**Kick-off: welding robot on a linear track**

Makers of trailers and crane booms weld seams longer than a standing robot can reach, and today they move the work by hand. We will build a six-axis arc welding arm that travels on a covered floor track. We plan 60 a year.

**Work**
- Payload 12 kg, with its centre of mass 100 mm in front of the tool face and 80 mm off its axis. Reach 1.85 m from the first axis to the wrist centre.
- Seams lie 0.4 to 1.8 m above the floor, up to 1.25 m from the track's centreline, on both sides. The torch points down.
- Travel at least 4.5 m, at 1 m/s between seams.
- Main joints turn at 150°/s and wrist joints at 300°/s.
- The wire stays within 0.5 mm of the taught line, before any seam tracking.
- Two shifts, in spatter and grinding dust.

**Site**
- Concrete floor. Track and supply lines stay within a strip 9 m by 1.8 m.
- The bay has a half-tonne hoist, so no lift exceeds 500 kg.
- Supply 400 V, with 3.4 kW for motion. The welding source has its own.

**Must fit**
- Tool face to ISO 9409-1-40-4-M6.
- Bought torch, collision sensor, seam camera and wire feeder.
- 15 kg wire spools that ride with the arm.
- A hose pack 54 mm across, bent on a radius of at least four diameters. It and the torch cable can pull with 200 N.

**Cost**
Aim for a works cost of €90,000, without welding source and control cabinet.

**Who makes it**
We are a robot and special-machine builder with machining, gear cutting, hardening, fabrication, painting and assembly. We have no tooth grinder. Suppliers offer castings, forgings, extrusions, mouldings, pressings, printed parts, rubber, electronics and motion components.

**Design reasoning**

**What the seams ask of the arm**

Held upright, the torch puts the wrist centre about 0.48 m above the wire tip. A seam at 1.8 m therefore needs the wrist at 2.28 m. I take links of 900 mm and 795 mm, the second 115 mm above the elbow axis, and a shoulder 150 mm ahead of axis 1. Straight out, that is 150 + 900 + √(795² + 115²) = 1,853 mm.

If the arm stands directly on a carriage 450 mm high, its shoulder is at 0.9 m. At the highest seam, with the torch body upright, it then reaches less than 1 m, because axis 5 bends no further than 120°, and would have to lean the torch outward for the rest. A riser lifts the base to 760 mm and gives about 1.5 m.

**A beam the hoist can carry**

Buffers and carriage take 1.01 m of the beam. Two 2 m modules leave 2.99 m of travel and three leave 4.99 m. A fourth, with its length of trough, would make about 9.5 m, more than the strip. A single 6 m beam would weigh about 550 kg, too much for the hoist; a module weighs about 190 kg.

Each module is two 100 × 150 × 6 tubes on sleepers. Rail and rack seats are milled after welding, because weld distortion would otherwise go into the rails. End bulkheads are faced to length and dowelled together.

Two size 35 rails stand 430 mm apart. With the arm out sideways, the moment is about 1,260 Nm. A block carries 1,260 / 0.43 / 2 plus a quarter of 800 kg, or 3.4 kN, against a rating of 49.5 kN.

Bellows would keep dust out, but spatter burns their folds. I use fixed 3 mm steel covers on narrow posts, and the carriage passes round them.

**Feeding the carriage and the torch**

An energy chain between the rails would stay out of the way, but its loop is 2 × 200 + 56 = 456 mm high and the cover's underside is at 372 mm. The chain goes beside the track in a trough, fixed near mid-travel to keep it short.

The hose pack climbs a mast on the carriage and lies over a saddle of 216 mm radius, four of its diameters. The mast stands 0.91 m from the track's centreline, which gives the pack 327 mm of width to turn upward at its foot. With the mast 200 mm further in it would have 127 mm, too little for that radius. The 17 kg spool case sits on the turning frame. At the elbow it would cost the shoulder 17 × 9.81 × 0.9 = 150 Nm.

**Main joints without slow-stage play**

Bought play-free reducers would be simplest. At this cost aim I prefer spur wheels that we can hob and harden, and axes 1 and 2 share one drive size to double the batch. Each has a 14 Nm gear motor with 8:1 inside, then 21:76 teeth of module 2 and 19:71 of module 3, together 108:1.

Plain teeth in the slow stage would have 0.24 mm of play at 106.5 mm radius. That is 4.2 mm at full reach. So these teeth taper by 1.25° a flank, and a spring pushes the pinion endwise into the wheel. Its ±2 mm of float takes up 0.087 mm of tooth thickness each way. We cannot grind teeth, so bores and journals are ground true to them after hardening.

The fast stage keeps plain teeth. Ours, hardened but unground, need 0.16 mm of play at 76 mm radius, which is 1.0 mm at full reach, and would bind at a closer fit. So axes 1 and 2 have bought, ground fast wheels with 0.05 mm of play, or 0.33 mm at full reach, and a planetary stage with at most 3 arcmin, or 0.12 mm.

The wheels sit on hollow axles, 62 mm in bore on axes 1 and 2 and 32 mm on axis 3. The harness passes inside, away from spatter.

A fixed stop on axis 1 would cost 16° of the turn. The stop dog slides 38.5 mm each way instead, and allows ±182°.

**Weight toward the wrist**

Base, frame and lower arm are ductile iron, for stiffness. Every kilogram at the elbow costs the shoulder 8.8 Nm, so elbow housing, forearm and wrist are aluminium.

Motors 5 and 6 could sit in the wrist, but their 3.3 kg, moved 0.83 m outward, would add 27 Nm at the shoulder. They stay in the elbow housing and drive through concentric shafts, mitre gears and belts to strain wave reducers. The outer shaft is a 15 mm tube. A second bearing leaves 478 mm free, which puts the whirling speed of the tube alone near 9,600 rpm, twice its top speed; with the inner shaft's mass it is near 8,200 rpm, or 1.7 times.

**Torque and speed, axis by axis**

Link masses are estimates.

- **Track:** 6 Nm × 10 / 0.03 m, less losses, gives 1,750 N rated. The 5,000 N peak accelerates 800 kg at 6 m/s² and loads the 190 Nm gearbox with 150 Nm. A motor giving 5,000 N continuously would break the power limit.
- **Axis 1:** about 165 kg·m² outstretched. The 2,730 Nm peak reaches 175°/s in about 0.2 s, before the rotor's own inertia.
- **Axis 2:** 55 × 0.45 + 43 × 0.9 + 15 × 1.35 + 14 × 1.8 = 109 kg·m, or 1,070 Nm. It gives 1,390 Nm rated.
- **Axis 3:** needs 190 Nm and gives 370.
- **Axes 4 and 5:** the payload acts at up to 0.202 m, 23.7 Nm. They give 44 and 34.
- **Axis 6:** 12 × 9.81 × 0.08 = 9.4 Nm, against 16.

At the peak, the pinion pushes the main gear motor's shaft aside with about 10 kN. I specify output bearings for 14 kN. Two 680 J buffers at each end face ½ × 800 × 1.2² + 5,000 × 0.05 = 826 J.

**What sixty a year pays for**

Sand-casting patterns pay for the hollow links; die-casting tools don't. Cores form the gear cases, and draft runs both ways from the parting. Carriage, riser and brackets are S235 plate and tube, milled only where something seats. Axles are turned from 42CrMo4 and our own gearwheels from 16MnCr5. The wrist's tilting body and the torch's holder and clamp are milled from aluminium block. The covers of frame, shoulder, elbow, motor room and tail are printed in PA12, since a mould would not pay.

Motors, the ground fast wheels of axes 1 and 2, bearings, shaft seals, rails, chain, reducers and welding equipment are bought.

**Wiring**

The harness rises through axle 1, branches to motors 1 and 2, and continues through axle 2, the lower arm and axle 3. Power and resolver have separate plugs that pass the axles, so it comes out whole. A board in the base reads the resolvers, and a battery keeps its turn counters alive.

**Assembly and service**

The trough is laid first and the beam levelled and anchored, then come rails, racks, carriage and riser. Racks are set to pitch before their dowel holes are reamed. A ground shim sets the pinion's mesh.

Each axle goes in together with its wheel and intermediate shaft, because the wheels overlap. Taper bearings let cups and cones be pressed separately. A gauge sets the zeros of axes 1 to 5; axis 6 has no place for one. Oil plugs, grease nipples and bolted covers are reached from outside, except the drain of axis 2's gear case, which lies under the frame's cover, and the base's floor plate, for which the arm must be lifted.

**Against the brief**

- **Payload 12 kg:** met on static torque for the weight alone; acceleration to be tested. Missed for the torch cable's pull: its 200 N add up to 39 Nm on axes 4 and 5 and 18 Nm on axis 6, which only their peak torque covers. A sprung hanger on the elbow housing, which doesn't turn with axis 4, must take up the cable's pull before release and leave the torch no more than (34 − 23.7) / 0.197, or about 50 N, however axes 4 and 6 turn. The hose pack's 200 N, at 0.74 and 0.42 m, takes axis 2 to 1,220 Nm and axis 3 to 274 Nm, within their ratings.
- **Reach 1.85 m:** met, 1,853 mm.
- **Seam envelope:** met by the bare arm, about 1.5 m out at the highest seam, on both sides, but on the mast's side only from 1.02 m outward; with the hoses fitted, to be tested.
- **Travel and speed:** met, 4.99 m and 1.2 m/s.
- **Joint speeds:** met by ratio, 175°/s on the main axes and at least 360°/s at the wrist, if the motors reach 3,400 and 4,800 rpm, which their suppliers must confirm.
- **0.5 mm path:** to be tested, without the seam camera. When axis 1 reverses, its play is 0.33 + 0.12 = 0.45 mm at full reach, or 0.30 mm at a seam 1.25 m out. The fast stage of axis 4 can add 0.17 mm at the wire tip. The mitre gears of axis 6 can add 0.01 mm. Together that is 0.48 mm, which leaves little for bending. The bending must be worked out before the path is tested; if it takes more than is left, axis 4 needs ground fast wheels too.
- **Two shifts, spatter and dust:** to be tested. Slow flanks bear an estimated 1,110 MPa rated and 1,550 MPa at the peak, so peaks use up life. The flanks stand 1,690 MPa ten million times; the peaks in service must be counted against that, and the PA12 covers tried under spatter.
- **Floor strip:** met, about 7.5 × 1.7 m, but the strip can't be centred on the track: the saddle reaches 1.02 m out on the mast's side, against 0.66 m on the other. Work on the mast's side must stand beyond 1.02 m; the buyer must still be asked whether any seam there lies nearer.
- **Lifts:** met, the heaviest being the arm at an estimated 314 kg.
- **400 V, 3.4 kW:** missed if track and arm work fully together. The track takes 1,750 × 1.2 = 2.1 kW at the rack, or 2.4 kW at its motor, and the arm an estimated 1 kW. That is 3.4 kW before electrical losses, and the 5,000 N peak takes 6 kW at top speed. The controller must cap the total, and the draw is then to be tested.
- **Tool face, bought welding parts and spools:** met.
- **Hose pack:** met on the saddle, 216 mm, and at the mast's foot, about 240 mm; missed in the hanging loop to the feeder, where the pack turns upward more tightly. Before release, the hanging pack must be longer and kept from bending below 216 mm over the arm's whole movement. The mast bends about 6 mm under 200 N.
- **€90,000:** not costed; quotes and shop hours must be added up before release. Shared drives, mostly our own gears, sand castings and printed covers serve it.

The model doesn't have these changes yet: it still lacks the sprung hanger and the longer hanging pack with its bend kept in check.

Other trade-offs: the mast stands 1 m from axis 1, so the arm must fold or rise to pass it, and the controller must be set to bar the space round it. The hoses keep the joints short of their bare ranges. The straight-toothed rack may be noisy. Greasing the wrist means taking out its outlet plugs first.

design.py (build123d, millimetres) builds the pieces and their assembly, and ends with product, the parts list, where each made piece names the folder of its shop programs. Its other words: bodies: what moves as one, the first standing still; joins: how the copies of a body hold; joints: a tree, each at 0 in the pose drawn; stops: copies that meet at the end of a range; couples: gears, screws, belts and cables; followers: pushed along until they touch; cables: drawn only; order: each copy with the way it comes from, and how far; show: about six seconds of the product at work; stands: false if it is held, hung or bolted down; mounted: what a wall, door or bench holds; pushed: stays until it is moved on; yearly: how many are made in a year; spec: the ratings, loads, sizes and flows of such a product; drives: what moves each axis; tools: tool points with their payload; harnesses: wires and cables with their ends, holds and runs, cut to length; tolerances: datums, sizes and fits that matter, by piece. Part 1 of 6:

FILE: design.py
"""Six-axis arc welding arm (12 kg, 1.85 m) on a covered floor track."""

import math
from collections import defaultdict, namedtuple
from contextlib import contextmanager
from dataclasses import dataclass
from functools import cache

from build123d import *


# ---------------------------------------------------------------- axes
# In every link x points forward, y to the arm's left and z up, as with all axes at zero.
BASE_Z = 760
SHOULDER_X, SHOULDER_Z = 150, 445
LOWER_ARM, ELBOW_OFFSET, FOREARM, FLANGE_X = 900, 115, 795, 85
POSE = {1: 0, 2: -41, 3: 48, 4: -5, 5: 111, 6: 135}
RANGE = {1: (-180, 180), 2: (-95, 155), 3: (-180, 75), 4: (-400, 400), 5: (-120, 120), 6: (-400, 400)}
SPEED = {1: 175, 2: 175, 3: 175, 4: 360, 5: 360, 6: 500}

# ---------------------------------------------------------------- shop standards
DRAFT, EDGE_BREAK, PRESS, LIGHT_PRESS, SLIP, BALL_FIT, SMALL_BALL_FIT = 1, 0.5, 0.03, 0.02, 0.02, 0.012, 0.006
SHEET_T, DEBURR = 3, 0.25  # cut edges that a hand meets are broken by so much
PITCH = {3: 0.5, 4: 0.7, 5: 0.8, 6: 1, 8: 1.25, 10: 1.5, 12: 1.75, 16: 2, 20: 2.5}
CLEAR = {3: 3.4, 4: 4.5, 5: 5.5, 6: 6.6, 8: 9, 10: 11, 12: 13.5, 16: 18.5}
CAP_HEAD = {3: (5.5, 2.5), 4: (7, 3), 5: (8.5, 4), 6: (10, 5), 8: (13, 6), 10: (16, 8), 12: (18, 10), 16: (24, 14)}  # ISO 4762: head, key
HEX_HEAD = {5: (8, 3.5), 6: (10, 4), 8: (13, 5.3), 10: (16, 6.4), 12: (18, 7.5), 16: (24, 10), 20: (30, 12.5)}  # ISO 4017: flats, height
BUTTON_HEAD = {4: (7.6, 2.2, 2.5), 5: (9.5, 2.75, 3), 6: (10.5, 3.3, 4)}  # ISO 7380: head, height, key
FOOT_WASHER, BASE_WASHER, PINION_WASHER = (10.5, 20, 2), (17, 30, 3), (13, 37, 3)
NUT_HEIGHT, MOTOR_STUD = {5: 4.7, 8: 6.8, 12: 10.8}, (5, 140)
NEEDLES = {28: (3.5, 20, 58, 26), 16: (2, 22, 8.8, 7.2), 10: (1.5, 18, 2.25, 1.84)}  # needle bearings by bore: needle, count, grams of ring and needles

# ---------------------------------------------------------------- track
MODULE, MODULES, TRACK_MID = 2000, 3, 650
TRACK = MODULE * MODULES
MODULE_Y = [TRACK_MID + MODULE * (k - 1) for k in range(MODULES)]
RAIL_X = 215
TUBE_W, TUBE_H, TUBE_WALL, TUBE_Z = 100, 150, 6, 35
SEAT_W, SEAT_H, SHOULDER_H = 50, 16, 4  # rails and racks lie against shoulders that are milled on the welded beam
RAIL_Z = TUBE_Z + TUBE_H + SEAT_H
RAIL_W, RAIL_H, RAIL_WAIST, RAIL_PITCH, RAIL_SINK = 34, 29, 25, 80, 12  # size 35 profile rail
BLOCK_W, BLOCK_H, BLOCK_Y, BLOCK_HOLES = 100, 48, 250, (82, 62)
BULKHEAD_T, BULKHEAD_Y = 12, (-150, 850)  # under the rows of screws in the cover
JOINT_BOLTS, JOINT_DOWELS = [(x, z) for x in (-140, 140) for z in (70, 150)], [(x, 110) for x in (-140, 140)]
SLEEPER, SLEEPER_Y = (660, 150, 20), 650
FLOOR_PAD, FOOT_X, FOOT_PITCH, ANCHOR_Y = (70, 240, 12), 304, 35, 96  # the anchors belong to the floor
RACK_MODULE, RACK_TEETH, RACK_W, RACK_X, RACK_Z, RACK_HOLE_Z = 3, 106, 29, 285, 125, 11
RACK_PITCH, RACK_SEAT, RACK_HOLES = math.pi * RACK_MODULE, (20, 50, 1980), (250, 4)
RACK_L, RACK_GAP = RACK_TEETH * RACK_PITCH, 0.8  # each rack ends in a tooth gap, short of its pitch length
BEAM_L = MODULE - 3  # tubes and rail seats end behind the end bulkheads, which are faced to length after welding
PINION_TEETH, PINION_W = 20, 32
DRIVE_Y, DRIVE_X, DRIVE_PLATE = 120, 335, (150, 20)
DRIVE_Z = RACK_Z + RACK_W - RACK_MODULE + PINION_TEETH * RACK_MODULE / 2
GEARBOX_D, GEARBOX_L, GEARBOX_SPIGOT, GEARBOX_SHAFT, GEARBOX_PCD = 115, 130, 80, 32, 100
END_STOP, BUFFER_D, BUFFER_L, BUFFER_STROKE, BUFFER_PITCH, BUFFER_Z = (560, 265, 20), 45, 180, 50, 42, 260
BUFFER_FLANGE, BUFFER_ROD_D, BUFFER_HEAD_D = 56, 14, 35
COVER_W, COVER_Z, COVER_T, COVER_BEVEL, COVER_SKIRT = 620, 375, 3, 22, 70
TROUGH_X, TROUGH_W, TROUGH_H, TROUGH_T, TROUGH_END = -486, 284, 105, 2, 1400
TROUGH_JOINTS = [-2880 + MODULE * k for k in range(MODULES + 1)]
TROUGH_FOOT, TROUGH_ANCHOR_X, CLIP_T = ((-198, 174), 80, 8), 158, 3
CHAIN_X, CHAIN_W, CHAIN_H, CHAIN_PITCH, CHAIN_R = TROUGH_X, 274, 56, 91, 200
CHAIN_FIXED_Y, CHAIN_BEND_Y, CHAIN_MOVING_Y = 1240, 2630, 560
CHAIN_BACK_R = 250  # the links behind the lowered moving end also bend backward; the chain then reaches 3270 of travel
GLIDE_W, GLIDE_T, GLIDE_L, GLIDE_SCREWS, GLIDE_SCREW_DROP, GLIDE_HOLE_D = 30, 5, MODULE - 2, (200, 10), 15, 6.5

# ---------------------------------------------------------------- carriage, riser and mast
CARRIAGE_W, CARRIAGE_L, CARRIAGE_TOP = 760, 650, 450
BLOCK_SINK, SPOT_FACE, MESH_SHIM = 3, 1, 1.8  # milled seats, and the shim that sets the pinion into the rack
CARRIAGE_Z = RAIL_Z + BLOCK_H - BLOCK_SINK
DECK_T, SIDE_T, END_T, FOOT_BAR_T, FOOT_BAR_X = 25, 20, 15, 25, 160
SIDE_X = CARRIAGE_W / 2 - SIDE_T
SIDE_BOLTS_Y = (-290, -150, 0, 150, 290)
BRACKET_Y, BRACKET_W, BRACKET_T, BRACKET_TOP, SHELF_Z = 275, 240, 6, 445, 170
PLINTH_W, PLINTH_L, PLINTH_H, PLINTH_WALL, PLINTH_T = 730, 640, 100, 10, 20
PLINTH_TOP = CARRIAGE_TOP + PLINTH_H + PLINTH_T
PLINTH_BOLTS = [(x, y) for x in (-310, 310) for y in (-265, 0, 265)]
CABLE_PORT_D, CABLE_PORT_Y, RISER_PORT = 62, 200, (190, 255)
COLUMN_D, COLUMN_WALL, DISC_D, DISC_T, RISER_BORE = 390, 10, 580, 23, 160
OUTRIGGER, OUTRIGGER_WALL, OUTRIGGER_X, OUTRIGGER_Z = 100, 5, (-965, -120), 503
MAST_X, MAST_Y, MAST_D, MAST_WALL, MAST_L = -912, PLINTH_L / 2 + OUTRIGGER / 2, 70, 4, 1900
MAST_FLANGE, MAST_FLANGE_T = (110, 100), 12
MAST_Z = OUTRIGGER_Z + OUTRIGGER / 2
MAST_TOP = MAST_Z + 2 * MAST_FLANGE_T + MAST_L
HOSE_D, HOSE_OFFSET, HOSE_WAY, HOSE_CLAMPS_Z = 54, 72, 140, (1078, 1582, 2086)
SADDLE_R, SADDLE_WRAP, SADDLE_LEG, SADDLE_DROP = 4 * HOSE_D, 200, 20, 40  # the saddle on the mast's top
SADDLE_SLEEVE, SLEEVE_DROP, SLEEVE_BOLTS_Z = (71, 76, 160), 170, (25, 135)
SADDLE_W = 2 * (HOSE_OFFSET - SHEET_T) - SADDLE_SLEEVE[1]


# ---------------------------------------------------------------- servo motors and two-stage spur drives
# The motors of axes 1 to 3 are gear motors. stage: ratio and length of the planetary stage; nose: diameter and length of the boss with its output bearings.
Motor = namedtuple("Motor", "size length flange spigot pcd screw shaft reach torque stage nose", defaults=[(1, 0), ()])
MAIN_MOTOR = Motor(130, 300, 14, 110, 145, 8, 40, 36, 14, (8, 62), (86, 16))
ELBOW_MOTOR = Motor(96, 190, 10, 80, 100, 6, 24, 28, 3.5, (8, 44), (48, 12))  # IEC 60072 flange 100
TRACK_MOTOR = Motor(96, 170, 10, 80, 100, 6, 19, 31, 6)
WRIST_MOTOR = Motor(60, 112, 8, 50, 70, 5, 14, 29, 1.3)
TAPER, FLOAT = 1.25, 2  # slow stage: slant of each flank, and the pinion's end float each way
TOPPING, SHALLOW = 0.1, 0.23  # slow stage, in modules: the tips are shortened, and the gaps are cut less deep
# Gear cases 1 to 4 run in gear oil CLP PG 150: case 1 is full and has an expansion vessel, the others are half full. The mitre gears and reducers of the wrist run in lithium grease NLGI 0.


@dataclass(frozen=True)
class Drive:
    """One size of drive. Places are measured along the axle, from its outer end."""

    name: str
    motor: Motor
    bore: float
    bearing: tuple  # outer taper roller bearing: bore, outside, width
    seal: tuple
    back_bearing: tuple
    back_seal: tuple
    needle: tuple
    bearing_at: float
    flange: tuple  # diameter, thickness
    stub: float  # the axle where it centres the wheel
    slow: tuple  # module, pinion teeth, wheel teeth, width
    fast: tuple
    web: float
    seat: tuple  # of the intermediate wheel, which is shrunk on: diameter, interference, length, hub
    key: tuple  # DIN 6885 A, in that seat: width, height, length, depth in the shaft
    shank: tuple  # motor pinion: shank diameter, length, cross pin and its distance from the shoulder
    end_bolts: tuple  # size, count, circle
    wheel_bolts: tuple
    wheel_pins: tuple  # dowel, count
    spring: tuple  # wire, outside, active coils, fitted and free length
    joint: float  # face between housing and cover
    back: float  # motor face
    rim: float
    hub: float = 0  # the cover's radius round the bearing
    buffer: tuple = ()  # end stops: distance from the axis, diameter, height, thread
    overhang: float = 0  # of the wheel's rim over the bearing
    seal_gap: float = 2
    shift: float = 0.2

    face = 8
    pilot = property(lambda d: d.seal[0] - 2 * seal_lead(d.seal[0]))
    wheel_at = property(lambda d: d.bearing_at + d.bearing[2] + d.flange[1])
    teeth_at = property(lambda d: d.wheel_at - d.overhang)
    recess = property(lambda d: d.teeth_at - FLOAT - 1)
    fast_at = property(lambda d: d.teeth_at + d.slow[3] + FLOAT + 1)
    hub_end = property(lambda d: d.fast_at + d.seat[2])
    floor = property(lambda d: d.hub_end + FLOAT + 1)
    shaft_end = property(lambda d: d.floor + d.needle[2])
    seal_end = property(lambda d: d.floor + d.back_bearing[2] + d.back_seal[2] + d.seal_gap)
    centres = property(lambda d: d.slow[0] * (d.slow[1] + d.slow[2]) / 2)
    fast_centres = property(lambda d: d.fast[0] * (d.fast[1] + d.fast[2]) / 2)
    room = property(lambda d: math.ceil(d.slow[0] * (d.slow[2] / 2 + 1 - d.shift) + 2))
    fast_room = property(lambda d: math.ceil(d.fast[0] * (d.fast[2] / 2 + 1 - d.shift) + 2))
    ratio = property(lambda d: d.slow[2] / d.slow[1] * d.fast[2] / d.fast[1] * d.motor.stage[0])


def seal_lead(track):
    """DIN 3760: so far under a seal's track, on the radius, begins the cone that opens its lip; the cone is twice as long."""
    return 2.5 if track >= 70 else 2 if track >= 40 else 1.5


DOWEL, SMALL_DOWEL, TOOL_DOWEL, RACK_DOWEL = (8, 20), (4, 12), (6, 12), (8, 40)
# The slow stage has no play: its teeth taper across their width, and a spring in the pinion's shaft wedges them into the wheel's. The float takes up 0.087 of tooth
# thickness, or 0.12 of centre distance, each way. The springs (285, 104 and 20 N) match the teeth's end thrust at rated torque; the pinion shifts while its flanks slide.
# With a load factor of 1.25 the flanks of axes 1 to 3 bear 1110 MPa at rated torque, of the 1500 that they stand for good, and 1550 at the peak, of the 1690 that they stand ten million times.
# The shop has no gear grinder, so bores and journals are ground true to the hardened teeth, in a pitch-line chuck
MAIN = Drive("Main", MAIN_MOTOR, bore=62, bearing=(120, 165, 29), seal=(115, 150, 12), back_bearing=(75, 105, 20), back_seal=(72, 95, 8), needle=(28, 42, 20),
             bearing_at=24, flange=(140, 10), stub=80, slow=(3, 19, 71, 56), fast=(2, 21, 76, 28), web=18, seat=(44, 0.06, 28, 0), key=(12, 8, 25, 5), shank=(26, 40, 6, 11),
             end_bolts=(12, 10, 92), wheel_bolts=(10, 10, 100), wheel_pins=(DOWEL, 5), spring=(2.8, 15.7, 6, 29, 34.9),
             joint=68, back=166, rim=22, hub=118, buffer=(136, 30, 15, 8), overhang=23, seal_gap=4)
ELBOW = Drive("Elbow", ELBOW_MOTOR, bore=32, bearing=(80, 110, 20), seal=(78, 100, 10), back_bearing=(45, 68, 15), back_seal=(42, 62, 8), needle=(16, 22, 16),
              bearing_at=21, flange=(94, 8), stub=50, slow=(2, 19, 78, 30), fast=(1.25, 23, 81, 15), web=13, seat=(30, 0.045, 15, 0), key=(8, 7, 12, 4), shank=(16, 24, 4, 8),
              end_bolts=(10, 8, 56), wheel_bolts=(8, 8, 66), wheel_pins=(DOWEL, 2), spring=(1.6, 9.7, 7, 20, 25.8),
              joint=52, back=128, rim=17, hub=84, buffer=(97, 20, 15, 6))
ROLL = Drive("Roll", WRIST_MOTOR, bore=20, bearing=(60, 85, 17), seal=(56, 72, 8), back_bearing=(30, 47, 12), back_seal=(28, 40, 7), needle=(10, 14, 10),
             bearing_at=19, flange=(72, 6), stub=35, slow=(1.25, 12, 76, 13), fast=(0.8, 12, 70, 8), web=8, seat=(12, 0.02, 11, 24), key=(3, 3, 8, 1.8), shank=(8, 16, 2, 8),
             end_bolts=(6, 8, 42), wheel_bolts=(5, 8, 47), wheel_pins=(SMALL_DOWEL, 2), spring=(0.7, 4.7, 10, 13, 18.3), joint=39, back=98, rim=0, shift=0.35)
BUTTON_H, BUTTON_STEM = 8, 3
COVER_RIM_T, COVER_DRAFT, BOSS_WALL, SHIM = 15, 1.5, 8.5, 0.5
OVERRUN, LUG_HALF, LUG_ROOT_Y = 2, 9, -153  # degrees from the end of a range to its stop; half the angle of a stop lug
GAUGE = (6, 5)  # reamed holes on both sides of a joint take the gauge that sets its zero
PILOT, PILOT_PLAY = 5, 0.08  # each axle stands this deep in the link that it is screwed to
ARM_Y = -147  # the lower arm's face toward both axles

# A drive in its housing: the axle's end, the way to the intermediate shaft, from there to the motor, and the motor's socket.
Gearbox = namedtuple("Gearbox", "drive plane lay motor_way socket")
GEARBOX = {
    1: Gearbox(MAIN, Plane.XY.offset(100), 180, 108, 0),
    2: Gearbox(MAIN, Plane((SHOULDER_X, ARM_Y - PILOT, SHOULDER_Z), (1, 0, 0), (0, 1, 0)), 140, -96, 180),
    3: Gearbox(ELBOW, Plane((0, ARM_Y - PILOT, 0), (1, 0, 0), (0, 1, 0)), 50, 180, -90),
    4: Gearbox(ROLL, Plane((173, 0, ELBOW_OFFSET), (0, 1, 0), (-1, 0, 0)), 41, 120, 0),
}

# ---------------------------------------------------------------- base and frame
BASE_R, BASE_SHOULDER, BASE_TOP_R, BASE_H, BASE_WALL = 215, 100, 189, 138, 12
BASE_WELL_R, BASE_DECK, BASE_BOSS_R = 172, (80, 105), 68
BASE_PLATE, RIB_ANGLES, RIB_T, RIB_Z, RIB_RING = (85, 101), (0, 50, 95, 140, 220, 265, 310), 12, (46, 16), (66, 78)  # the deck and its ribs
BASE_WALL_TAPER, FLOOR_BOSS_D = 3, 26  # wall and bosses thicken toward the deck's rim, which feeds them as they freeze
FOOT_R, FOOT_H, FOOT_ANGLES = 260, 42, (0, 140, 220)
BOX_X, BOX_W, BOX_H = (-360, -245), 240, 190
BOX_MID = sum(BOX_X) / 2
DUCT_W, DUCT_H = 210, 128
DOG_NECK, DOG_FOOT, DOG_Z, DOG_FLOOR = 22, 36, (104, 118, 147), 16  # the stop dog of axis 1
GUIDE_SLEEVE, SLEEVE_SINK = (18, 25, 14), 5
SOCKET_PLATE, SOCKET_Z, POWER_Y, SIGNAL_Y = (216, 150), 100, 30, -55
FLOOR_PLATE_Z, PANEL_T = 8, 5
BOARD, BOARD_HOLES, BOARD_Y, BATTERY_Y, STANDOFF_H = (80, 104, 1.6), (70, 94), 39, -54, 8
USER_TUBE = (15, 1.2, 225)
NECK_TOP, DECK_Z, CHIN_X, GAUGE_Y, NECK_BLOCK = 252, 266, 281, -15, (-12, -133, 220)
TOWER_Y = (-84, 14)
TOP_PAD_X, TOP_PAD_Y, TOP_PAD_Z = (112, 188), (-72, 10), 584
STOP_PIN_X, STOP_PIN_Y, STOP_PIN_D, STOP_PIN_Z = 216, -8, 40, (132, 244)
SIDE_COVER = [(-52, 268), (150, 268), (206, 340), (206, 492), (107, 492), (107, 375), (-52, 375)]
SIDE_COVER_Y, SHELL_T = 66, 3
# Seals of the rooms for cables, motors and board: each as cut and as squeezed
GASKET_T, GASKET_GAP, FOAM_T, FOAM_GAP, FOAM_W = 1.5, 1.2, 3, 2, 6
HARNESS_PORT = (78, 46)  # across, and as far as this y
LEAD_SEAL_X, LEAD_SEAL_Y, LEAD_SEAL_Z, LEAD_SEAL_SQUEEZE = (-56, -48), (TOWER_Y[1], 57), (327, 361), 1
LEAD_PORTS = {"resolver 1": (23, 351, 6), "motor 1": (35, 351, 8), "motor 2": (48, 351, 8), "user": (33, 338, 7.5), "resolver 2": (47, 338, 6)}  # y, z, diameter

# ---------------------------------------------------------------- lower arm
ARM_PARTING, ARM_BEVEL = -168, 22
EAR_Y = (ARM_PARTING - 12, ARM_Y - 3)
# z along the arm, half width, inner y, outer y
ARM_ROWS = [(20, 80, -155, -203), (140, 88, -150, -220), (260, 86, -130, -223), (400, 81, -126, -223), (540, 76, -128, -223), (670, 72, -135, -223), (780, 68, -149, -221), (885, 56, -155, -203)]
ARM_ROOM = [(40, 50, -169, -196), (140, 76, -160, -204), (260, 78, -139, -206), (400, 73, -134, -206), (540, 68, -136, -206), (670, 64, -144, -206), (780, 57, -159, -205), (870, 36, -169, -196)]
HUB_R, ELBOW_HUB_R, HUB_FLOOR_Y, CAP_Y = 122, 76, -165, -203
CAP = {"shoulder": (146, 176, 14), "elbow": (110, 138, 12)}  # opening, seat, height
CHANNEL_W, CHANNEL_Y, CHANNEL_Z = 70, -215, (150, 800)
WINDOW_W, STRIP_Z, STRIP_T = 34, (225, 725), 2
ARM_CLAMPS_Z, ARM_BOSSES_Z, DAMPER_Z, DAMPER_X = (180, 775), (215, 445, 675), 265, 89
USER_CABLE_D = 16

# ---------------------------------------------------------------- elbow housing and forearm
TUB = [(-48, -114, 31), (62, -74, 69), (100, 160, 30), (-85, 160, 30), (-85, 0, 30)]  # corner discs: x, z, radius
TUB_Y, TUB_WALL, SLAB_Y = (-92, 97), 8, -44
TUB_PADDING = 10  # the upper rear corner is rounder inside by this, so that the gate feeds the tail's rim through it
HATCH = [(-48, -117, 10), (42, -117, 10), (54, 0, 10), (54, 158, 10), (-84, 158, 10), (-84, 0, 10)]
HATCH_Y, HATCH_RIM = 100, 12
SUMP, SUMP_Y = [(-44, -108, 12), (14, -104, 12), (-50, -48, 12)], (-76, -56)  # cored out of the corner under gear case 3
BARREL_R, ELBOW_BLOCK = 95, (35, TUB_Y[0], 135)
TAIL_X, TAIL_Y, TAIL_Z, TAIL_END = -120, (-46, 68), (8, 160), -176
FEEDER_PAD_X, FEEDER_PAD_W, FEEDER_PAD_Z = (-80, 10), 120, 195
HUB_X, HUB_D, HUB_SPIGOT = (168, 183), 184, 140
WRIST_X = 556
FOREARM_SKIN = [(92, 200), (86, 218), (68, 250), (52, 290), (46, 340), (45, 420), (45, 530)]  # radius, x
BAND_X, BAND_Y, FOREARM_NECK_R = (300, 476), 48, 47
FOREARM_BOSSES, FOREARM_BOSS_D = [(196, 73, -65), (222, 54, -72)], 14
FOREARM_MOUTH_R, WRIST_MOUTH_R = 64, 40
FOREARM_WALL, WRIST_R, WRIST_FLANGE_T, WRIST_SPIGOT = 7, 62, 14, 94

# ---------------------------------------------------------------- wrist
CROSS_X, CHEEK_R, CHEEK_Y, FORK_Y, THROAT_X = -90, 60, 64, 41, -66
GEAR_ROOM_R, GEAR_ROOM_Y = 49, 48
PULLEY_TEETH, PULLEY_D, PULLEY_END, BELT_Y, BELT_BACK = 20, 18.34, 71, (55, 64), 1.2  # 3MGT belts in both cheeks
IDLER_AT, IDLER_D, IDLER_THROW = (-54, 8.4), 18, 1.5
CARTRIDGE_D, CARTRIDGE_Y, CARTRIDGE_FLANGE, CARTRIDGE_PCD = 35, (31, 53), 56, 46
BALL_608, BALL_6202, BALL_6807 = (8, 22, 7), (15, 35, 11), (35, 47, 7)
Reducer = namedtuple("Reducer", "size ratio body flange pcd length bolts pilot dowels")
BEND_REDUCER = Reducer(20, 80, 70, 90, 80, 29, (5, 6, 24), 14, (36, 3, 30))
TURN_REDUCER = Reducer(17, 50, 60, 78, 69, 25, (4, 5, 16), 8, (35, 2, 90))
REDUCER_FLANGE_T, REDUCER_PILOT_H = 5, 3
TILT_R, TILT_Y, NOSE_X = 45, 39, 46
GREASE_PLUG, GREASE_WAY_D, TILT_OUTLET_Y = (6, 8), 5, -20  # each grease room has a plugged outlet in its underside
BIG_MITRE, SMALL_MITRE = (30, 6, 22, 30), (18, 3.5, 14, 18)  # module 1: teeth, face, hub, back of the hub from the apex
OUTER_SHAFT, INNER_SHAFT_D = (15, 10.08), 8
SPLINE_MODULE, SPLINE_L, SPLINE_HELIX, SPLINE_NECK = 0.5, 28, 0.1, 7
SHAFT_BUSH, SHAFT_COLLAR, THRUST_WASHER, RETAINER = (8.07, 10.04, 12), (8, 12, 10), (8.2, 13, 0.5), (30, 56, 2)  # bore, outside, length
TOOL_FLANGE_T, WRIST_COVER_H, WRIST_BOSS_D = 14, 22, 70
STEADY_D, STEADY_T = 85, 13

# ---------------------------------------------------------------- welding gear
SENSOR_D, SENSOR_L = 68, 70
TORCH_X, TORCH_D, TORCH_SEAT_D, TORCH_CLAMP_Z, HOLDER_W = 90, 44, 32, (187, 213), 56
HOLDER = [(-26, SENSOR_L), (26, SENSOR_L), (40, 100), (66, 130), (66, TORCH_CLAMP_Z[0]), (TORCH_X - 1, TORCH_CLAMP_Z[0]), (TORCH_X - 1, TORCH_CLAMP_Z[1]), (46, TORCH_CLAMP_Z[1]), (46, 138), (22, 108), (22, 82), (-26, 82)]
FEEDER_X, FEEDER_W, FEEDER_H, FEEDER_Z, CRADLE_T = (-205, 140), 200, 180, 258, 5
SPOOL_AT, SPOOL_Y, SPOOL_R, SPOOL_W, SPOOL_ARM_T = (-45, 677), 201, 160, 130, 10


# ================================================================ sketches and features
WAYS = {"+X": Vector(1, 0, 0), "-X": Vector(-1, 0, 0), "+Y": Vector(0, 1, 0), "-Y": Vector(0, -1, 0), "+Z": Vector(0, 0, 1), "-Z": Vector(0, 0, -1)}
FLIP = Rot(180, 0, 0)


def level(axis, at):
    """The sketch plane across an axis; its own two axes are the other two, in the order x, y, z."""
    return {"X": Plane.YZ.offset(at), "Y": Plane.XZ.offset(-at), "Z": Plane.XY.offset(at)}[axis]


def polar(radius, angle, about=(0, 0)):
    return (about[0] + radius * math.cos(math.radians(angle)), about[1] + radius * math.sin(math.radians(angle)))


def ring(circle, count, start=0, about=(0, 0)):
    return [polar(circle / 2, start + 360 * k / count, about) for k in range(count)]


def grid(u, v, about=(0, 0)):
    return [(about[0] + a * u / 2, about[1] + b * v / 2) for a, b in ((-1, -1), (1, -1), (1, 1), (-1, 1))]


def spaced(pitch, count):
    return [pitch * (k - (count - 1) / 2) for k in range(count)]


def hull(discs, grow=0):
    """The outline drawn taut round discs (u, v, radius), which are listed anticlockwise; one with a negative radius dents it from outside."""
    pairs = list(zip(discs, [*discs[1:], discs[0]]))
    ways = [math.degrees(math.atan2(b[1] - a[1], b[0] - a[0]) - math.acos((a[2] - b[2]) / math.dist(a[:2], b[:2]))) for a, b in pairs]
    with BuildSketch() as outline:
        with BuildLine():
            for k, (a, b) in enumerate(pairs):
                turn = (ways[k] - ways[k - 1]) % math.copysign(360, a[2])
                ThreePointArc(*[polar(a[2] + grow, ways[k] - turn * part, a) for part in (1, 0.5, 0)])
                Line(polar(a[2] + grow, ways[k], a), polar(b[2] + grow, ways[k], b))
        make_face()
    return outline.face()


def shape(corners, radius=0):
    with BuildSketch() as outline:
        with BuildLine():
            Polyline(*corners, close=True)
        make_face()
        if radius:
            fillet(outline.vertices(), radius)
    return outline.face()


def oblong(u, v, radius=0):
    """A rectangle; each side is a span, or a width about the middle."""
    (u0, u1), (v0, v1) = [side if isinstance(side, tuple) else (-side / 2, side / 2) for side in (u, v)]
    return shape([(u0, v0), (u1, v0), (u1, v1), (u0, v1)], radius)


def disc(diameter, at=(0, 0)):
    with BuildSketch() as outline:
        with Locations(at):
            Circle(diameter / 2)
    return outline.face()


def prism(outline, axis, start, end, draft=0, edge=0):
    """An outline drawn out along an axis, with draft toward its end and that end's edge rounded."""
    with BuildPart() as body:
        extrude(outline if outline.normal_at().Z > 0 else -outline, amount=abs(end - start), taper=draft)
        if edge:
            fillet(body.faces().sort_by(Axis.Z)[-1].edges(), edge)
    backward = (end < start) != (axis == "Y")
    return (body.solid().mirror(Plane.XY) if backward else body.solid()).moved(level(axis, start).location)


def pad(*sizes, mode=Mode.ADD, **more):
    add(prism(*sizes, **more), mode=mode)


def pocket(*sizes, **more):
    pad(*sizes, mode=Mode.SUBTRACT, **more)


def revolved(profile, axis="Z", at=(0, 0)):
    """A profile (radius, place along the axis) turned about an axis."""
    with BuildPart() as body:
        revolve(Plane.XZ * (profile if isinstance(profile, Face) else shape(profile)), axis=Axis.Z)
    turn = {"X": Rot(0, 90, 0), "Y": Rot(-90, 0, 0), "Z": Rot(0, 0, 0)}[axis]
    return body.solid().moved(Pos(level(axis, 0).from_local_coords(at)) * turn)


def spin(*sizes, mode=Mode.ADD, **more):
    add(revolved(*sizes, **more), mode=mode)


# Turned pieces: from start along z, steps (diameter, to z) outside and inside; tracks: the diameters on which lip seals run.
Turned = namedtuple("Turned", "start outside inside tracks", defaults=[(), ()])


def contour(start, steps, side, tracks=()):
    """The line (radius, z) along turned steps, with each standing edge broken; side is 1 outside and -1 in a bore."""
    line = []
    for k, (d, end) in enumerate(steps):
        r, z = d / 2, steps[k - 1][1] if k else start
        drop, run = (seal_lead(d), 2 * seal_lead(d)) if d in tracks else (side * EDGE_BREAK, EDGE_BREAK)
        line += [(r - drop, z), (r, z + run)] if d and (k == 0 or side * (d - steps[k - 1][0]) > 1.5) else [(r, z)]
        line += [(r, end - run), (r - drop, end)] if d and (k == len(steps) - 1 or side * (d - steps[k + 1][0]) > 1.5) else [(r, end)]
    return list(dict.fromkeys(line))


def turn(piece):
    inside = piece.inside or [(0, piece.outside[-1][1])]
    spin(contour(piece.start, piece.outside, 1, piece.tracks) + contour(piece.start, inside, -1)[::-1])


# Holes of one size, by their mouths and the way out. Kinds: through, tap, tap through, ream, ream through, sink (flat floor), seat (a fit with a lead-in and a flat floor).
Holes = namedtuple("Holes", "mouths out d depth kind")


def holes(way, at, spots, d, depth, kind="through"):
    return Holes([level(way[1], at).from_local_coords(spot) for spot in spots], WAYS[way], d, depth, kind)


def sunk(way, at, spots, size, thickness, sink=None):
    """Counterbores for cap screws, and the clearance holes under them."""
    sink = sink or size + 0.5
    return [holes(way, at, spots, CAP_HEAD[size][0] + (2 if size > 6 else 1), sink, "sink"), holes(way, at - sink * int(way[0] + "1"), spots, CLEAR[size], thickness - sink)]


def oil_port(way, at, spots, length, d=8):
    """Spot face, thread and passage for an oil plug."""
    face = at - 2 * int(way[0] + "1")
    return [holes(way, at, spots, 20, 2, "sink"), holes(way, face, spots, 12, 14, "tap"), holes(way, face, spots, d, length)]


def grease_outlet(at, spot, length):
    """Thread and passage under a grease room. Its plug is taken out while grease is pumped in, to let air and old grease leave."""
    return [holes("-Z", at, [spot], *GREASE_PLUG, "tap"), holes("-Z", at, [spot], GREASE_WAY_D, length)]


def gauge_hole(mouth, out):
    return Holes([Vector(mouth)], Vector(out), *GAUGE, "ream")


def turned_by(place, way):
    return (place * Pos(way)).position - place.position


def carried(place, table):
    return [row._replace(mouths=[(place * Pos(mouth)).position for mouth in row.mouths], out=turned_by(place, row.out)) for row in table]


def pilot(row):
    """Diameter and full depth of the drilled hole under a blind thread or reamed hole."""
    return (round((row.d - PITCH[row.d]) * 20) / 20, row.depth + 3 * PITCH[row.d]) if "tap" in row.kind else (row.d - 0.2, row.depth + 0.5)


def drill(table):
    cutters = []
    for row in table.values() if isinstance(table, dict) else table:
        profile = [(0, 0), (row.d / 2, 0), (row.d / 2, -row.depth), (0, -row.depth)]
        if row.kind in ("tap", "ream"):
            d, depth = pilot(row)
            profile[3:] = [(d / 2, -row.depth), (d / 2, -depth), (0, -depth - d / 2 * math.tan(math.radians(20 if row.kind == "tap" else 31)))]
        if row.kind == "seat":
            profile[1:2] = [(row.d / 2 + EDGE_BREAK, 0), (row.d / 2, -EDGE_BREAK)]
        cutter = revolved(profile)
        cutters += [cutter.moved(Plane(mouth, z_dir=row.out).location) for mouth in row.mouths]
    add(cutters, mode=Mode.SUBTRACT, clean=False)


def tooth_flank(module, teeth, shift, backlash):
    """Radius and half angle of an involute tooth at 20 degrees, from root to tip."""
    pitch, angle = module * teeth / 2, math.radians(20)
    base, root, tip = pitch * math.cos(angle), pitch - module * (1.25 - shift), pitch + module * (1 + shift)
    half = (module * (math.pi / 2 + 2 * shift * math.tan(angle)) - backlash) / (2 * pitch) + math.tan(angle) - angle
    low = max(base, root)
    radii = [root] * (root < base) + [low + (tip - low) * part for part in (0, 0.4, 1)]
    return [(r, math.degrees(half - math.tan(math.acos(min(base / r, 1))) + math.acos(min(base / r, 1)))) for r in radii]


def backlash(module):
    """How much thinner a plain tooth is cut."""
    return 0.03 if module == RACK_MODULE else 0.04 * module


def tip_d(module, teeth, shift=0):
    return module * (teeth + 2 + 2 * shift)


def tooth_gap(module, teeth, shift, thin):
    flank = [polar(r, half) for r, half in tooth_flank(module, teeth, shift, thin)]
    other = [polar(r, 360 / teeth - half) for r, half in tooth_flank(module, teeth, shift, thin)]
    beyond = [tuple(b + (b - a) / 2 for a, b in zip(*side[-2:])) for side in (flank, other)]
    with BuildSketch() as gap:
        with BuildLine():
            ThreePointArc(*flank[-3:])
            Polyline(flank[-1], *beyond, other[-1])
            ThreePointArc(*other[-3:])
            Polyline(*other[-3::-1], *flank[:-2])
        make_face()
    return gap.face()


def cut_teeth(module, teeth, shift, start, end, thin=None):
    """thin: how much thinner the teeth are at the start and at the end."""
    first, last = [tooth_gap(module, teeth, shift, each) for each in thin or [backlash(module)] * 2]
    if thin and thin[0] != thin[1]:
        gap = Solid.make_loft([first.outer_wire().moved(Pos(0, 0, start)), last.outer_wire().moved(Pos(0, 0, end))], ruled=True)
    else:
        gap = prism(first, "Z", start, end)
    add([gap.moved(Rot(0, 0, 360 * k / teeth)) for k in range(teeth)], mode=Mode.SUBTRACT, clean=False)


# Folded sheet: the corners (x, z) of its middle line, thickness, inner radius, and length along y.
Folded = namedtuple("Folded", "line t radius length")


def folded_section(sheet):
    with BuildSketch() as section:
        with BuildLine():
            middle = FilletPolyline(*sheet.line, radius=sheet.radius + sheet.t / 2)
            offset(middle, sheet.t / 2)
        make_face()
        for a, b in (sheet.line[1::-1], sheet.line[-2:]):
            with Locations(Pos(*b) * Rot(0, 0, math.degrees(math.atan2(b[1] - a[1], b[0] - a[0])))):
                Rectangle(sheet.t, 2 * sheet.t, align=(Align.MIN, Align.CENTER), mode=Mode.SUBTRACT)
    return section.face()


def fold(sheet):
    pad(folded_section(sheet), "Y", -sheet.length / 2, sheet.length / 2)


def cut_edges(part, sheet):
    """Where the narrow faces that the laser left on a folded sheet meet its two sides."""
    narrow = part.faces().filter_by(lambda face: 2 * face.area < sheet.t * face.outer_wire().length)
    edges = [edge for face in narrow for edge in face.edges()]
    return [edge for edge in edges if edges.count(edge) == 1]


def plate_edges(part):
    return part.faces().filter_by(Axis.Z).edges()


# ================================================================ standard parts
def screw(standard, d, length):
    with BuildPart() as part:
        spin([(0, 0), (d / 2, 0), (d / 2, 0.5 - length), (d / 2 - 0.5, -length), (0, -length)])
        if standard == "ISO4017":
            pad(hexagon(HEX_HEAD[d][0]), "Z", 0, HEX_HEAD[d][1])
        elif standard == "ISO4762":
            head, key = CAP_HEAD[d]
            spin([(0, 0), (head / 2, 0), (head / 2, 0.9 * d), (head / 2 - 0.1 * d, d), (0, d)])
            pocket(hexagon(key), "Z", 0.45 * d, d)
        else:
            head, height, key = BUTTON_HEAD[d]
            spin([(0, 0), (head / 2, 0), (head / 2, 0.15 * height), (0.42 * head, 0.55 * height), (0.25 * head, height), (0, height)])
            pocket(hexagon(key), "Z", 0.4 * height, height)
    return part.part


def set_screw(d, length):
    with BuildPart() as part:
        spin([(0, 0), (d / 2, 0), (d / 2, 0.15 * d - length), (0.35 * d, -length), (0, -length)])
        pocket(hexagon(d / 2), "Z", -0.4 * d, 0)
    return part.part


def hexagon(flats):
    return shape(ring(flats / math.cos(math.pi / 6), 6))


def nut(d):
    with BuildPart() as part:
        pad(hexagon(HEX_HEAD[d][0]), "Z", 0, NUT_HEIGHT[d])
        pocket(disc(d), "Z", 0, NUT_HEIGHT[d])
    return part.part


def sleeve(bore, outside, length):
    with BuildPart() as part:
        spin([(bore / 2, 0), (outside / 2, 0), (outside / 2, length), (bore / 2, length)])
    return part.part


def pin(d, length):
    with BuildPart() as part:
        pad(disc(d), "Z", 0, length)
        chamfer(part.edges().filter_by(GeomType.CIRCLE), 0.3)
    return part.part


def make_diamond_pin():
    """Its lower half locates along y only, and gives 0.07 each way along x."""
    d, length = DOWEL
    with BuildPart() as part:
        pad(disc(d - PRESS), "Z", 0, length / 2)
        chamfer(part.edges().sort_by(Axis.Z)[0], 0.3)
        add(prism(shape([(0.35 * d, 0), (0, 0.68 * d), (-0.35 * d, 0), (0, -0.68 * d)]), "Z", 0, length / 2), mode=Mode.INTERSECT)
        add(pin(d + LIGHT_PRESS, length / 2).moved(Pos(0, 0, length / 2)))
    return part.part


def roll_pin(d, length):
    with BuildPart() as part:
        add(pin(d, length))
        pocket(disc(0.6 * d), "Z", 0, length)
        pocket(oblong((0, d), 0.1 * d), "Z", 0, length)
    return part.part


def key_outline(width, length, middle=0):
    return hull([(0, middle + way * (length - width) / 2, width / 2) for way in (-1, 1)])


def parallel_key(width, height, length):
    with BuildPart() as part:
        pad(key_outline(width, length), "X", 0, height)
    return part.part


def shaft_seal(bore, outside, width):
    """The air side lies on z = 0. Its rubber jacket is 0.2 over the size of its seat (DIN 3760)."""
    r, h = bore / 2, (outside + 0.2 - bore) / 2
    with BuildPart() as part:
        spin([(r + a * h, b * width) for a, b in ((0.25, 0), (0.93, 0), (1, 0.1), (1, 1), (0.75, 1), (0.75, 0.28), (0.4, 0.28), (0.4, 0.95), (0.22, 0.95), (0, 0.76), (0, 0.68), (0.25, 0.28))])
    return part.part


def taper_cup(bore, outside, width):
    """Its back lies on z = 0."""
    r, h = bore / 2, (outside - bore) / 2
    with BuildPart() as part:
        spin([(r + 0.66 * h, 0), (r + h - 1, 0), (r + h, 1), (r + h, 0.8 * width), (r + 0.86 * h, 0.8 * width)])
    return part.part


def taper_cone(bore, outside, width):
    """The inner ring with its rollers and their cage."""
    r, h = bore / 2, (outside - bore) / 2
    lean, big, length = math.degrees(math.atan2(0.2 * h, 0.8 * width)), 0.21 * h, 0.62 * width
    roller = revolved([(0, 0), (0.93 * big, 0), (big, length), (0, length)])
    seat = Pos(r + 0.84 * h - 0.03, 0, 0.72 * width) * Rot(0, lean - math.degrees(0.07 * big / length), 0) * Pos(-big, 0, -length)
    count = int(math.pi * (r + 0.5 * h) / big / 1.3)
    with BuildPart() as part:
        spin([(r, 0), (r + 0.3 * h, 0), (r + 0.3 * h, 0.06 * width), (r + 0.52 * h, 0.06 * width), (r + 0.69 * h, 0.8 * width), (r + 0.5 * h, 0.86 * width), (r + 0.5 * h, width), (r + 1, width), (r, width - 1)])
        add([roller.moved(Rot(0, 0, 360 * (k + 0.5) / count) * seat) for k in range(count)], clean=False)
    return part.part


def ball_ring(sizes, outer):
    """One ring of a ball bearing; the row of balls is drawn as a ridge on the inner one."""
    bore, outside, width = sizes
    middle, ball = (bore + outside) / 4, 0.14 * (outside - bore)
    with BuildPart() as part:
        add(sleeve(2 * middle + ball, outside, width) if outer else sleeve(bore, 2 * middle - ball, width))
        chamfer(part.edges().filter_by(GeomType.CIRCLE).group_by(SortBy.RADIUS)[-1 if outer else 0], 0.4)
        with Locations((0, 0, width / 2)):
            Torus(middle, ball + 0.03 * outer, mode=Mode.SUBTRACT if outer else Mode.ADD)
    return part.part


def needle_lip(bore, outside):
    return min((outside - bore) / 2 - NEEDLES[bore][0], 1.5)


def needle_cup(bore, outside, width):
    needle, wall = NEEDLES[bore][0], needle_lip(bore, outside)
    with BuildPart() as part:
        pad(disc(outside), "Z", 0, width)
        fillet(part.edges().filter_by(GeomType.CIRCLE), 0.8 * wall)
        pocket(disc(bore + 2 * needle), "Z", wall, width - wall)
        pocket(disc(bore + 0.4 * needle), "Z", 0, width)
    return part.part


def needle_cage(bore, outside, width):
    needle, count = NEEDLES[bore][:2]
    wall = needle_lip(bore, outside)
    with BuildPart() as part:
        pad(disc(bore + 1.5 * needle), "Z", wall + 0.1, width - wall - 0.1)
        pocket(disc(bore + 0.6 * needle), "Z", 0, width)
        with Locations((0, 0, width / 2)), PolarLocations((bore + needle) / 2, count):
            Cylinder(needle / 2 - 0.01, width - 2 * wall - 0.4 * needle - 0.6)
    return part.part


TIE_H = 16


def cable_bush(hole):
    """Keeps cables off the edge of a hole; its lip lies on z = 0."""
    r = hole / 2
    with BuildPart() as part:
        spin([(r - 1.2, -20), (r + 0.04, -20), (r + 0.04, 0), (r + 3, 0), (r + 3, 2), (r - 1.2, 2)])
        fillet(part.edges().filter_by(GeomType.CIRCLE).group_by(Axis.Z)[-1].sort_by(SortBy.RADIUS)[0], 2.5)
    return part.part


def make_tie_mount():
    """A screw-in saddle for a cable tie; the bundle lies along x."""
    with BuildPart() as part:
        pad(disc(5), "Z", -7, 0)
        pad(hexagon(10), "Z", 0, TIE_H - 7)
        pad(oblong(12, 10), "Z", TIE_H - 7, TIE_H)
        pocket(oblong(6, (TIE_H - 5, TIE_H - 2)), "Y", -5, 5)
    return part.part


# ================================================================ servo motors: flange on z = 0, body behind it, socket toward +x
def motor_sockets(motor, round_plug):
    """The mouths of a motor's power socket and resolver socket, and the way their plugs come out. The track motor has one socket for both."""
    if round_plug:
        return [(motor.size / 2 + 18, y, motor.length - 62) for y in ((-17, 17) if motor is MAIN_MOTOR else (0,))], (0, 0, -1)
    return [(motor.size / 2 + 10, y, motor.length - (94 if motor.nose else 74)) for y in (-10, 10)], (1, 0, 0)


def cap_joint(motor):
    return round((0.87 if motor.nose else 0.68) * motor.length)


def motor_case(motor, round_plug=False, through=False):
    """Flange, stator, brake and resolver cap. A through motor keeps its corners, for long screws, and has a register behind."""
    half, joint = motor.size / 2, cap_joint(motor)
    with BuildPart() as part:
        pad(oblong(motor.size, motor.size, motor.size / 14), "Z", 0, motor.length)
        pad(disc(motor.spigot), "Z", -2.5, 0)
        if motor.nose:
            pad(disc(motor.nose[0]), "Z", 0, -motor.nose[1], edge=1)
        if through:
            pocket(disc(motor.spigot), "Z", motor.length - 3, motor.length)
        else:
            for spot in ring(motor.pcd + motor.size * 0.4 - CAP_HEAD[motor.screw][0] - 3, 4, 45):
                pocket(disc(motor.size * 0.4, spot), "Z", motor.flange, motor.length)
        with BuildSketch(*[Plane.XY.offset(z) for z in (joint, motor.stage[1]) if z]):  # the seams of the end cap and the planetary stage
            Rectangle(motor.size + 2, motor.size + 2)
            Rectangle(motor.size - 2, motor.size - 2, mode=Mode.SUBTRACT)
        extrude(amount=1, mode=Mode.SUBTRACT)
        if motor.nose:  # the sunk panels of the stator
            panel = prism(oblong(0.42 * motor.size, (motor.stage[1] + 14, 0.76 * motor.length), 3), "X", half, half - 1.5)
            add([panel.moved(Rot(0, 0, a)) for a in (90, 180, 270)], mode=Mode.SUBTRACT)
        for (x, y, z), thread in zip(motor_sockets(motor, round_plug)[0], (23, 12)):
            if round_plug:
                pad(oblong((y - 13, y + 13), (z + 18, z + 46), 4), "X", half, x + 14)
                pad(disc(thread, (x, y)), "Z", z, z + 18)
            else:
                pad(oblong((y - 8, y + 8), (z - 7, z + 7), 2), "X", half - 2, x)
        pocket(disc(motor.size * 0.6 + 1), "Z", 19.9, joint - 4.9)
        pocket(disc((20 if through else motor.shaft) + 0.06), "Z", -motor.reach, motor.length - (0 if through else 10))
        drill([holes("-Z", 0, ring(motor.pcd, 4, 45), CLEAR[motor.screw], motor.length)])
    return part.part


def rotor_body(motor, shaft, start, end):
    pad(disc(shaft), "Z", start, end)
    pad(disc(motor.size * 0.6), "Z", 20 + motor.stage[1], cap_joint(motor) - 5)


def pinion_socket(motor, shank):
    pocket(disc(shank[0]), "Z", -motor.reach, shank[1] + 1 - motor.reach)
    pocket(disc(shank[2], (0, shank[3] - motor.reach)), "X", -motor.shaft, motor.shaft)


def motor_rotor(motor, shank=None):
    with BuildPart() as part:
        rotor_body(motor, motor.shaft, motor.stage[1] + 0.1 if motor.nose else -motor.reach, motor.length - 11)
        if shank:
            pinion_socket(motor, shank)
    return part.part


def motor_output(d):
    """A gear motor's planet carrier. At the peak its pinion pushes it aside with 10.5 kN on axes 1 and 2, and 3.8 kN on axis 3."""
    with BuildPart() as part:
        pad(disc(d.motor.shaft), "Z", -d.motor.reach, 20)
        pad(disc(d.motor.size * 0.6), "Z", 20, d.motor.stage[1])
        pinion_socket(d.motor, d.shank)
    return part.part


def make_motor_stud():
    with BuildPart() as part:
        pad(disc(MOTOR_STUD[0]), "Z", -MOTOR_STUD[1], 0)
        chamfer(part.edges().filter_by(GeomType.CIRCLE), EDGE_BREAK)
    return part.part


def flatted(d):
    """A round with one flat, 1 mm deep, toward +x."""
    with BuildSketch() as outline:
        Circle(d / 2)
        with Locations((d - 1, 0)):
            Rectangle(d, d, mode=Mode.SUBTRACT)
    return outline.face()


def shaft_spline(d):
    """Module, teeth and shift of the involute spline on a drive shaft of that diameter."""
    return SPLINE_MODULE, round(d / SPLINE_MODULE) - 2, 0


def spline_socket(d, start, end):
    with BuildPart() as room:
        pad(disc(d + 0.08), "Z", start, end)
        cut_teeth(*shaft_spline(d), start, end, [0, 0])
        add(prism(disc(d - 4 * SPLINE_MODULE), "Z", start, end), clean=False)
    return room.part


def make_bend_motor_rotor():
    with BuildPart() as part:
        rotor_body(WRIST_MOTOR, 20, -2, WRIST_MOTOR.length - 5)
        pocket(disc(10), "Z", 0, WRIST_MOTOR.length)
        add(spline_socket(OUTER_SHAFT[0], -2, SPLINE_L + SHAFT_COLLAR[2]), mode=Mode.SUBTRACT, clean=False)
    return part.part


def make_turn_motor_rotor():
    with BuildPart() as part:
        rotor_body(WRIST_MOTOR, WRIST_MOTOR.shaft, -2, WRIST_MOTOR.length - 11)
        add(spline_socket(INNER_SHAFT_D, -2, SPLINE_L), mode=Mode.SUBTRACT, clean=False)
    return part.part


# ================================================================ spur drives: z along the axle, x toward the intermediate shaft
def bolt_ring(bolts, between=False):
    return ring(bolts[2], bolts[1], 180 / bolts[1] * between)


def tight(outside):
    """The seat that grips a bearing's outer ring."""
    return outside - PRESS * (2 if outside > 100 else 1)


def axle_steps(d):
    """Each seal track is smaller than the bearing seat behind it, so the cone passes over it clear."""
    front = [(d.pilot, PILOT + EDGE_BREAK), (d.seal[0], d.bearing_at - 2), (d.bearing[0] + PRESS, d.wheel_at - d.flange[1])]
    back = [(d.back_bearing[0] + PRESS, d.floor + d.back_bearing[2] + 1), (d.back_seal[0], d.seal_end + 1)]
    return Turned(0, [*front, (d.flange[0], d.wheel_at), (d.stub - SLIP, d.floor), *back], [(d.bore, d.seal_end + 1)], (d.seal[0], d.back_seal[0]))


def wheel_pin_spots(d):
    return ring(d.wheel_bolts[2], d.wheel_pins[1])


def axle_holes(d):
    dowel, length = d.wheel_pins[0]
    return [holes("-Z", 0, bolt_ring(d.end_bolts), d.end_bolts[0], 2 * d.end_bolts[0] + 2, "tap"),
            holes("+Z", d.wheel_at, bolt_ring(d.wheel_bolts, True), d.wheel_bolts[0], d.wheel_bolts[0] + 6, "tap"),
            holes("+Z", d.wheel_at, wheel_pin_spots(d), dowel, length / 2, "ream")]


def axle(d):
    with BuildPart() as part:
        turn(axle_steps(d))
        drill(axle_holes(d))
    return part.part


def output_wheel_steps(d):
    tip, end = tip_d(d.slow[0], d.slow[2], -d.shift - TOPPING), d.teeth_at + d.slow[3]
    rim = rim_groove(d)[0] + 4 if d.overhang else round(tip - 13 * d.slow[0])
    return Turned(d.teeth_at, [(tip, end)], [(rim, d.wheel_at)] * bool(d.overhang) + [(d.stub, d.wheel_at + d.web), (rim, end)])


def output_wheel_holes(d):
    """Screws clamp the wheel to the axle, and dowels carry its torque."""
    return [holes("+Z", d.wheel_at + d.web, bolt_ring(d.wheel_bolts, True), CLEAR[d.wheel_bolts[0]], d.web), holes("+Z", d.wheel_at + d.web, wheel_pin_spots(d), d.wheel_pins[0][0], d.web)]


def wedge(d, z):
    """How much thicker the pinion's teeth are at z than in the middle of the mesh; the wheel's are thinner by as much."""
    return 2 * (z - d.teeth_at - d.slow[3] / 2) * math.tan(math.radians(TAPER))


def tapered_teeth(d, teeth, sign, end):
    """sign: 1 for the pinion, -1 for the wheel."""
    module, span = d.slow[0], (d.teeth_at, end)
    return (module, teeth, round(sign * d.shift + SHALLOW, 2), *span, [2 * SHALLOW * module * math.tan(math.radians(20)) - sign * wedge(d, z) for z in span])


def output_wheel_teeth(d):
    return tapered_teeth(d, d.slow[2], -1, d.teeth_at + d.slow[3])


def output_wheel(d):
    with BuildPart() as part:
        turn(output_wheel_steps(d))
        drill(output_wheel_holes(d))
        cut_teeth(*output_wheel_teeth(d))
    return part.part


def pinion_shaft_steps(d):
    return Turned(d.recess - d.needle[2], [(d.needle[0], d.teeth_at), (tip_d(d.slow[0], d.slow[1], d.shift - TOPPING), d.fast_at), (d.seat[0] + d.seat[1], d.hub_end), (d.needle[0], d.shaft_end)])


def pinion_shaft_teeth(d):
    return tapered_teeth(d, d.slow[1], 1, d.fast_at)

def relieved_ends(d):
    """Beyond the wheel's face the pinion's teeth fall away again."""
    *form, _, crest, (_, thin) = tapered_teeth(d, d.slow[1], 1, d.fast_at - FLOAT)
    return (*form, crest, d.fast_at, [thin, thin + wedge(d, d.fast_at) - wedge(d, crest)])


def key_place(d):
    """The middle of the keyseat's floor."""
    return Vector(d.seat[0] / 2 - d.key[3], 0, (d.fast_at + d.hub_end) / 2)


def keyseat(d):
    return key_outline(d.key[0], d.key[2], key_place(d).Z)


def keyway_top(d):
    return key_place(d).X + d.key[1] + 0.3


def spring_bore(d):
    return holes("+Z", d.shaft_end, [(0, 0)], d.spring[1] + 0.3, BUTTON_H + d.spring[3] - FLOAT, "sink")


def pinion_shaft(d):
    with BuildPart() as part:
        turn(pinion_shaft_steps(d))
        drill([spring_bore(d)])
        pocket(keyseat(d), "X", key_place(d).X, d.seat[0])
        cut_teeth(*tapered_teeth(d, d.slow[1], 1, d.fast_at - FLOAT))
        cut_teeth(*relieved_ends(d))
    return part.part


def intermediate_wheel_steps(d):
    return Turned(d.fast_at, [(tip_d(d.fast[0], d.fast[2], -d.shift), d.fast_at + d.fast[3])] + [(d.seat[3], d.hub_end)] * bool(d.seat[3]), [(d.seat[0], d.hub_end)])


def intermediate_wheel_teeth(d):
    return (d.fast[0], d.fast[2], -d.shift, d.fast_at, d.fast_at + d.fast[3])


def intermediate_wheel(d):
    with BuildPart() as part:
        turn(intermediate_wheel_steps(d))
        pocket(oblong((0, keyway_top(d)), d.key[0]), "Z", d.fast_at, d.floor)
        cut_teeth(*intermediate_wheel_teeth(d))
    return part.part


def motor_pinion_teeth(d):
    return (d.fast[0], d.fast[1], d.shift, d.fast_at - FLOAT, d.back - d.motor.reach)


def motor_pinion_steps(d):
    shoulder = d.back - d.motor.reach
    return Turned(d.fast_at - FLOAT, [(tip_d(d.fast[0], d.fast[1], d.shift), shoulder), (d.shank[0] - SLIP, shoulder + d.shank[1])])


def cross_hole(d, z, across):
    return holes("+X", across / 2 + 0.1, [(0, z)], d, across + 0.2)


def motor_pinion_holes(d):
    return [cross_hole(d.shank[2], d.back - d.motor.reach + d.shank[3], d.shank[0])]


def motor_pinion(d):
    with BuildPart() as part:
        turn(motor_pinion_steps(d))
        drill(motor_pinion_holes(d))
        cut_teeth(*motor_pinion_teeth(d))
    return part.part


def thrust_button_steps(d):
    return Turned(0, [(d.spring[1], BUTTON_H), (round(d.spring[1] - 2 * d.spring[0] - 0.2, 1), BUTTON_H + BUTTON_STEM)])


def thrust_button(d):
    """Slides in the pinion's shaft, and carries the spring's force to the housing."""
    with BuildPart() as part:
        turn(thrust_button_steps(d))
    return part.part


def preload_spring(d):
    wire, outside, _, fitted, _ = d.spring
    return sleeve(outside - 2 * wire, outside, fitted)


def shim(d):
    """Lies in the cover behind the cup and sets the preload of both bearings; it is chosen from the measured stack before the cup is pressed in."""
    return sleeve(d.seal[1], d.bearing[1] - 0.2, SHIM)


def gear_room(d, grow=0):
    return hull([(0, 0, d.room), (d.centres, 0, d.fast_room)], grow)


def cover_spots(d):
    """Where a gear cover has its screws and its two dowels."""
    if d is ROLL:
        return ring(2 * BARREL_R - 26, 6, 30), [polar(BARREL_R - 20, a) for a in (60, 240)]
    out = d.rim - 9
    big, small = (spaced(14, 17), spaced(28, 7)) if d is MAIN else (spaced(28, 8), spaced(36, 5))
    screws = [polar(d.room + out, 180 + a) for a in big] + [polar(d.fast_room + out, a, (d.centres, 0)) for a in small]
    between = (d.room + d.fast_room) / 2 + out
    return screws, [polar(between, a, (d.centres / 2, 0)) for a in (76, -76)]


def stop_faces(d):
    """For each end of the range, the side and the place of the cover's shoulder: x along it, outward."""
    low, high = RANGE[2 if d is MAIN else 3]
    angle = 180 - (high - low) / 2 - OVERRUN - LUG_HALF
    behind = d.buffer[2] - (d.joint - COVER_RIM_T + ARM_Y - PILOT - LUG_ROOT_Y) * math.tan(math.radians(COVER_DRAFT))
    return [(side, Rot(0, 0, side * angle) * Pos(0, -side * behind, 0)) for side in (-1, 1)]
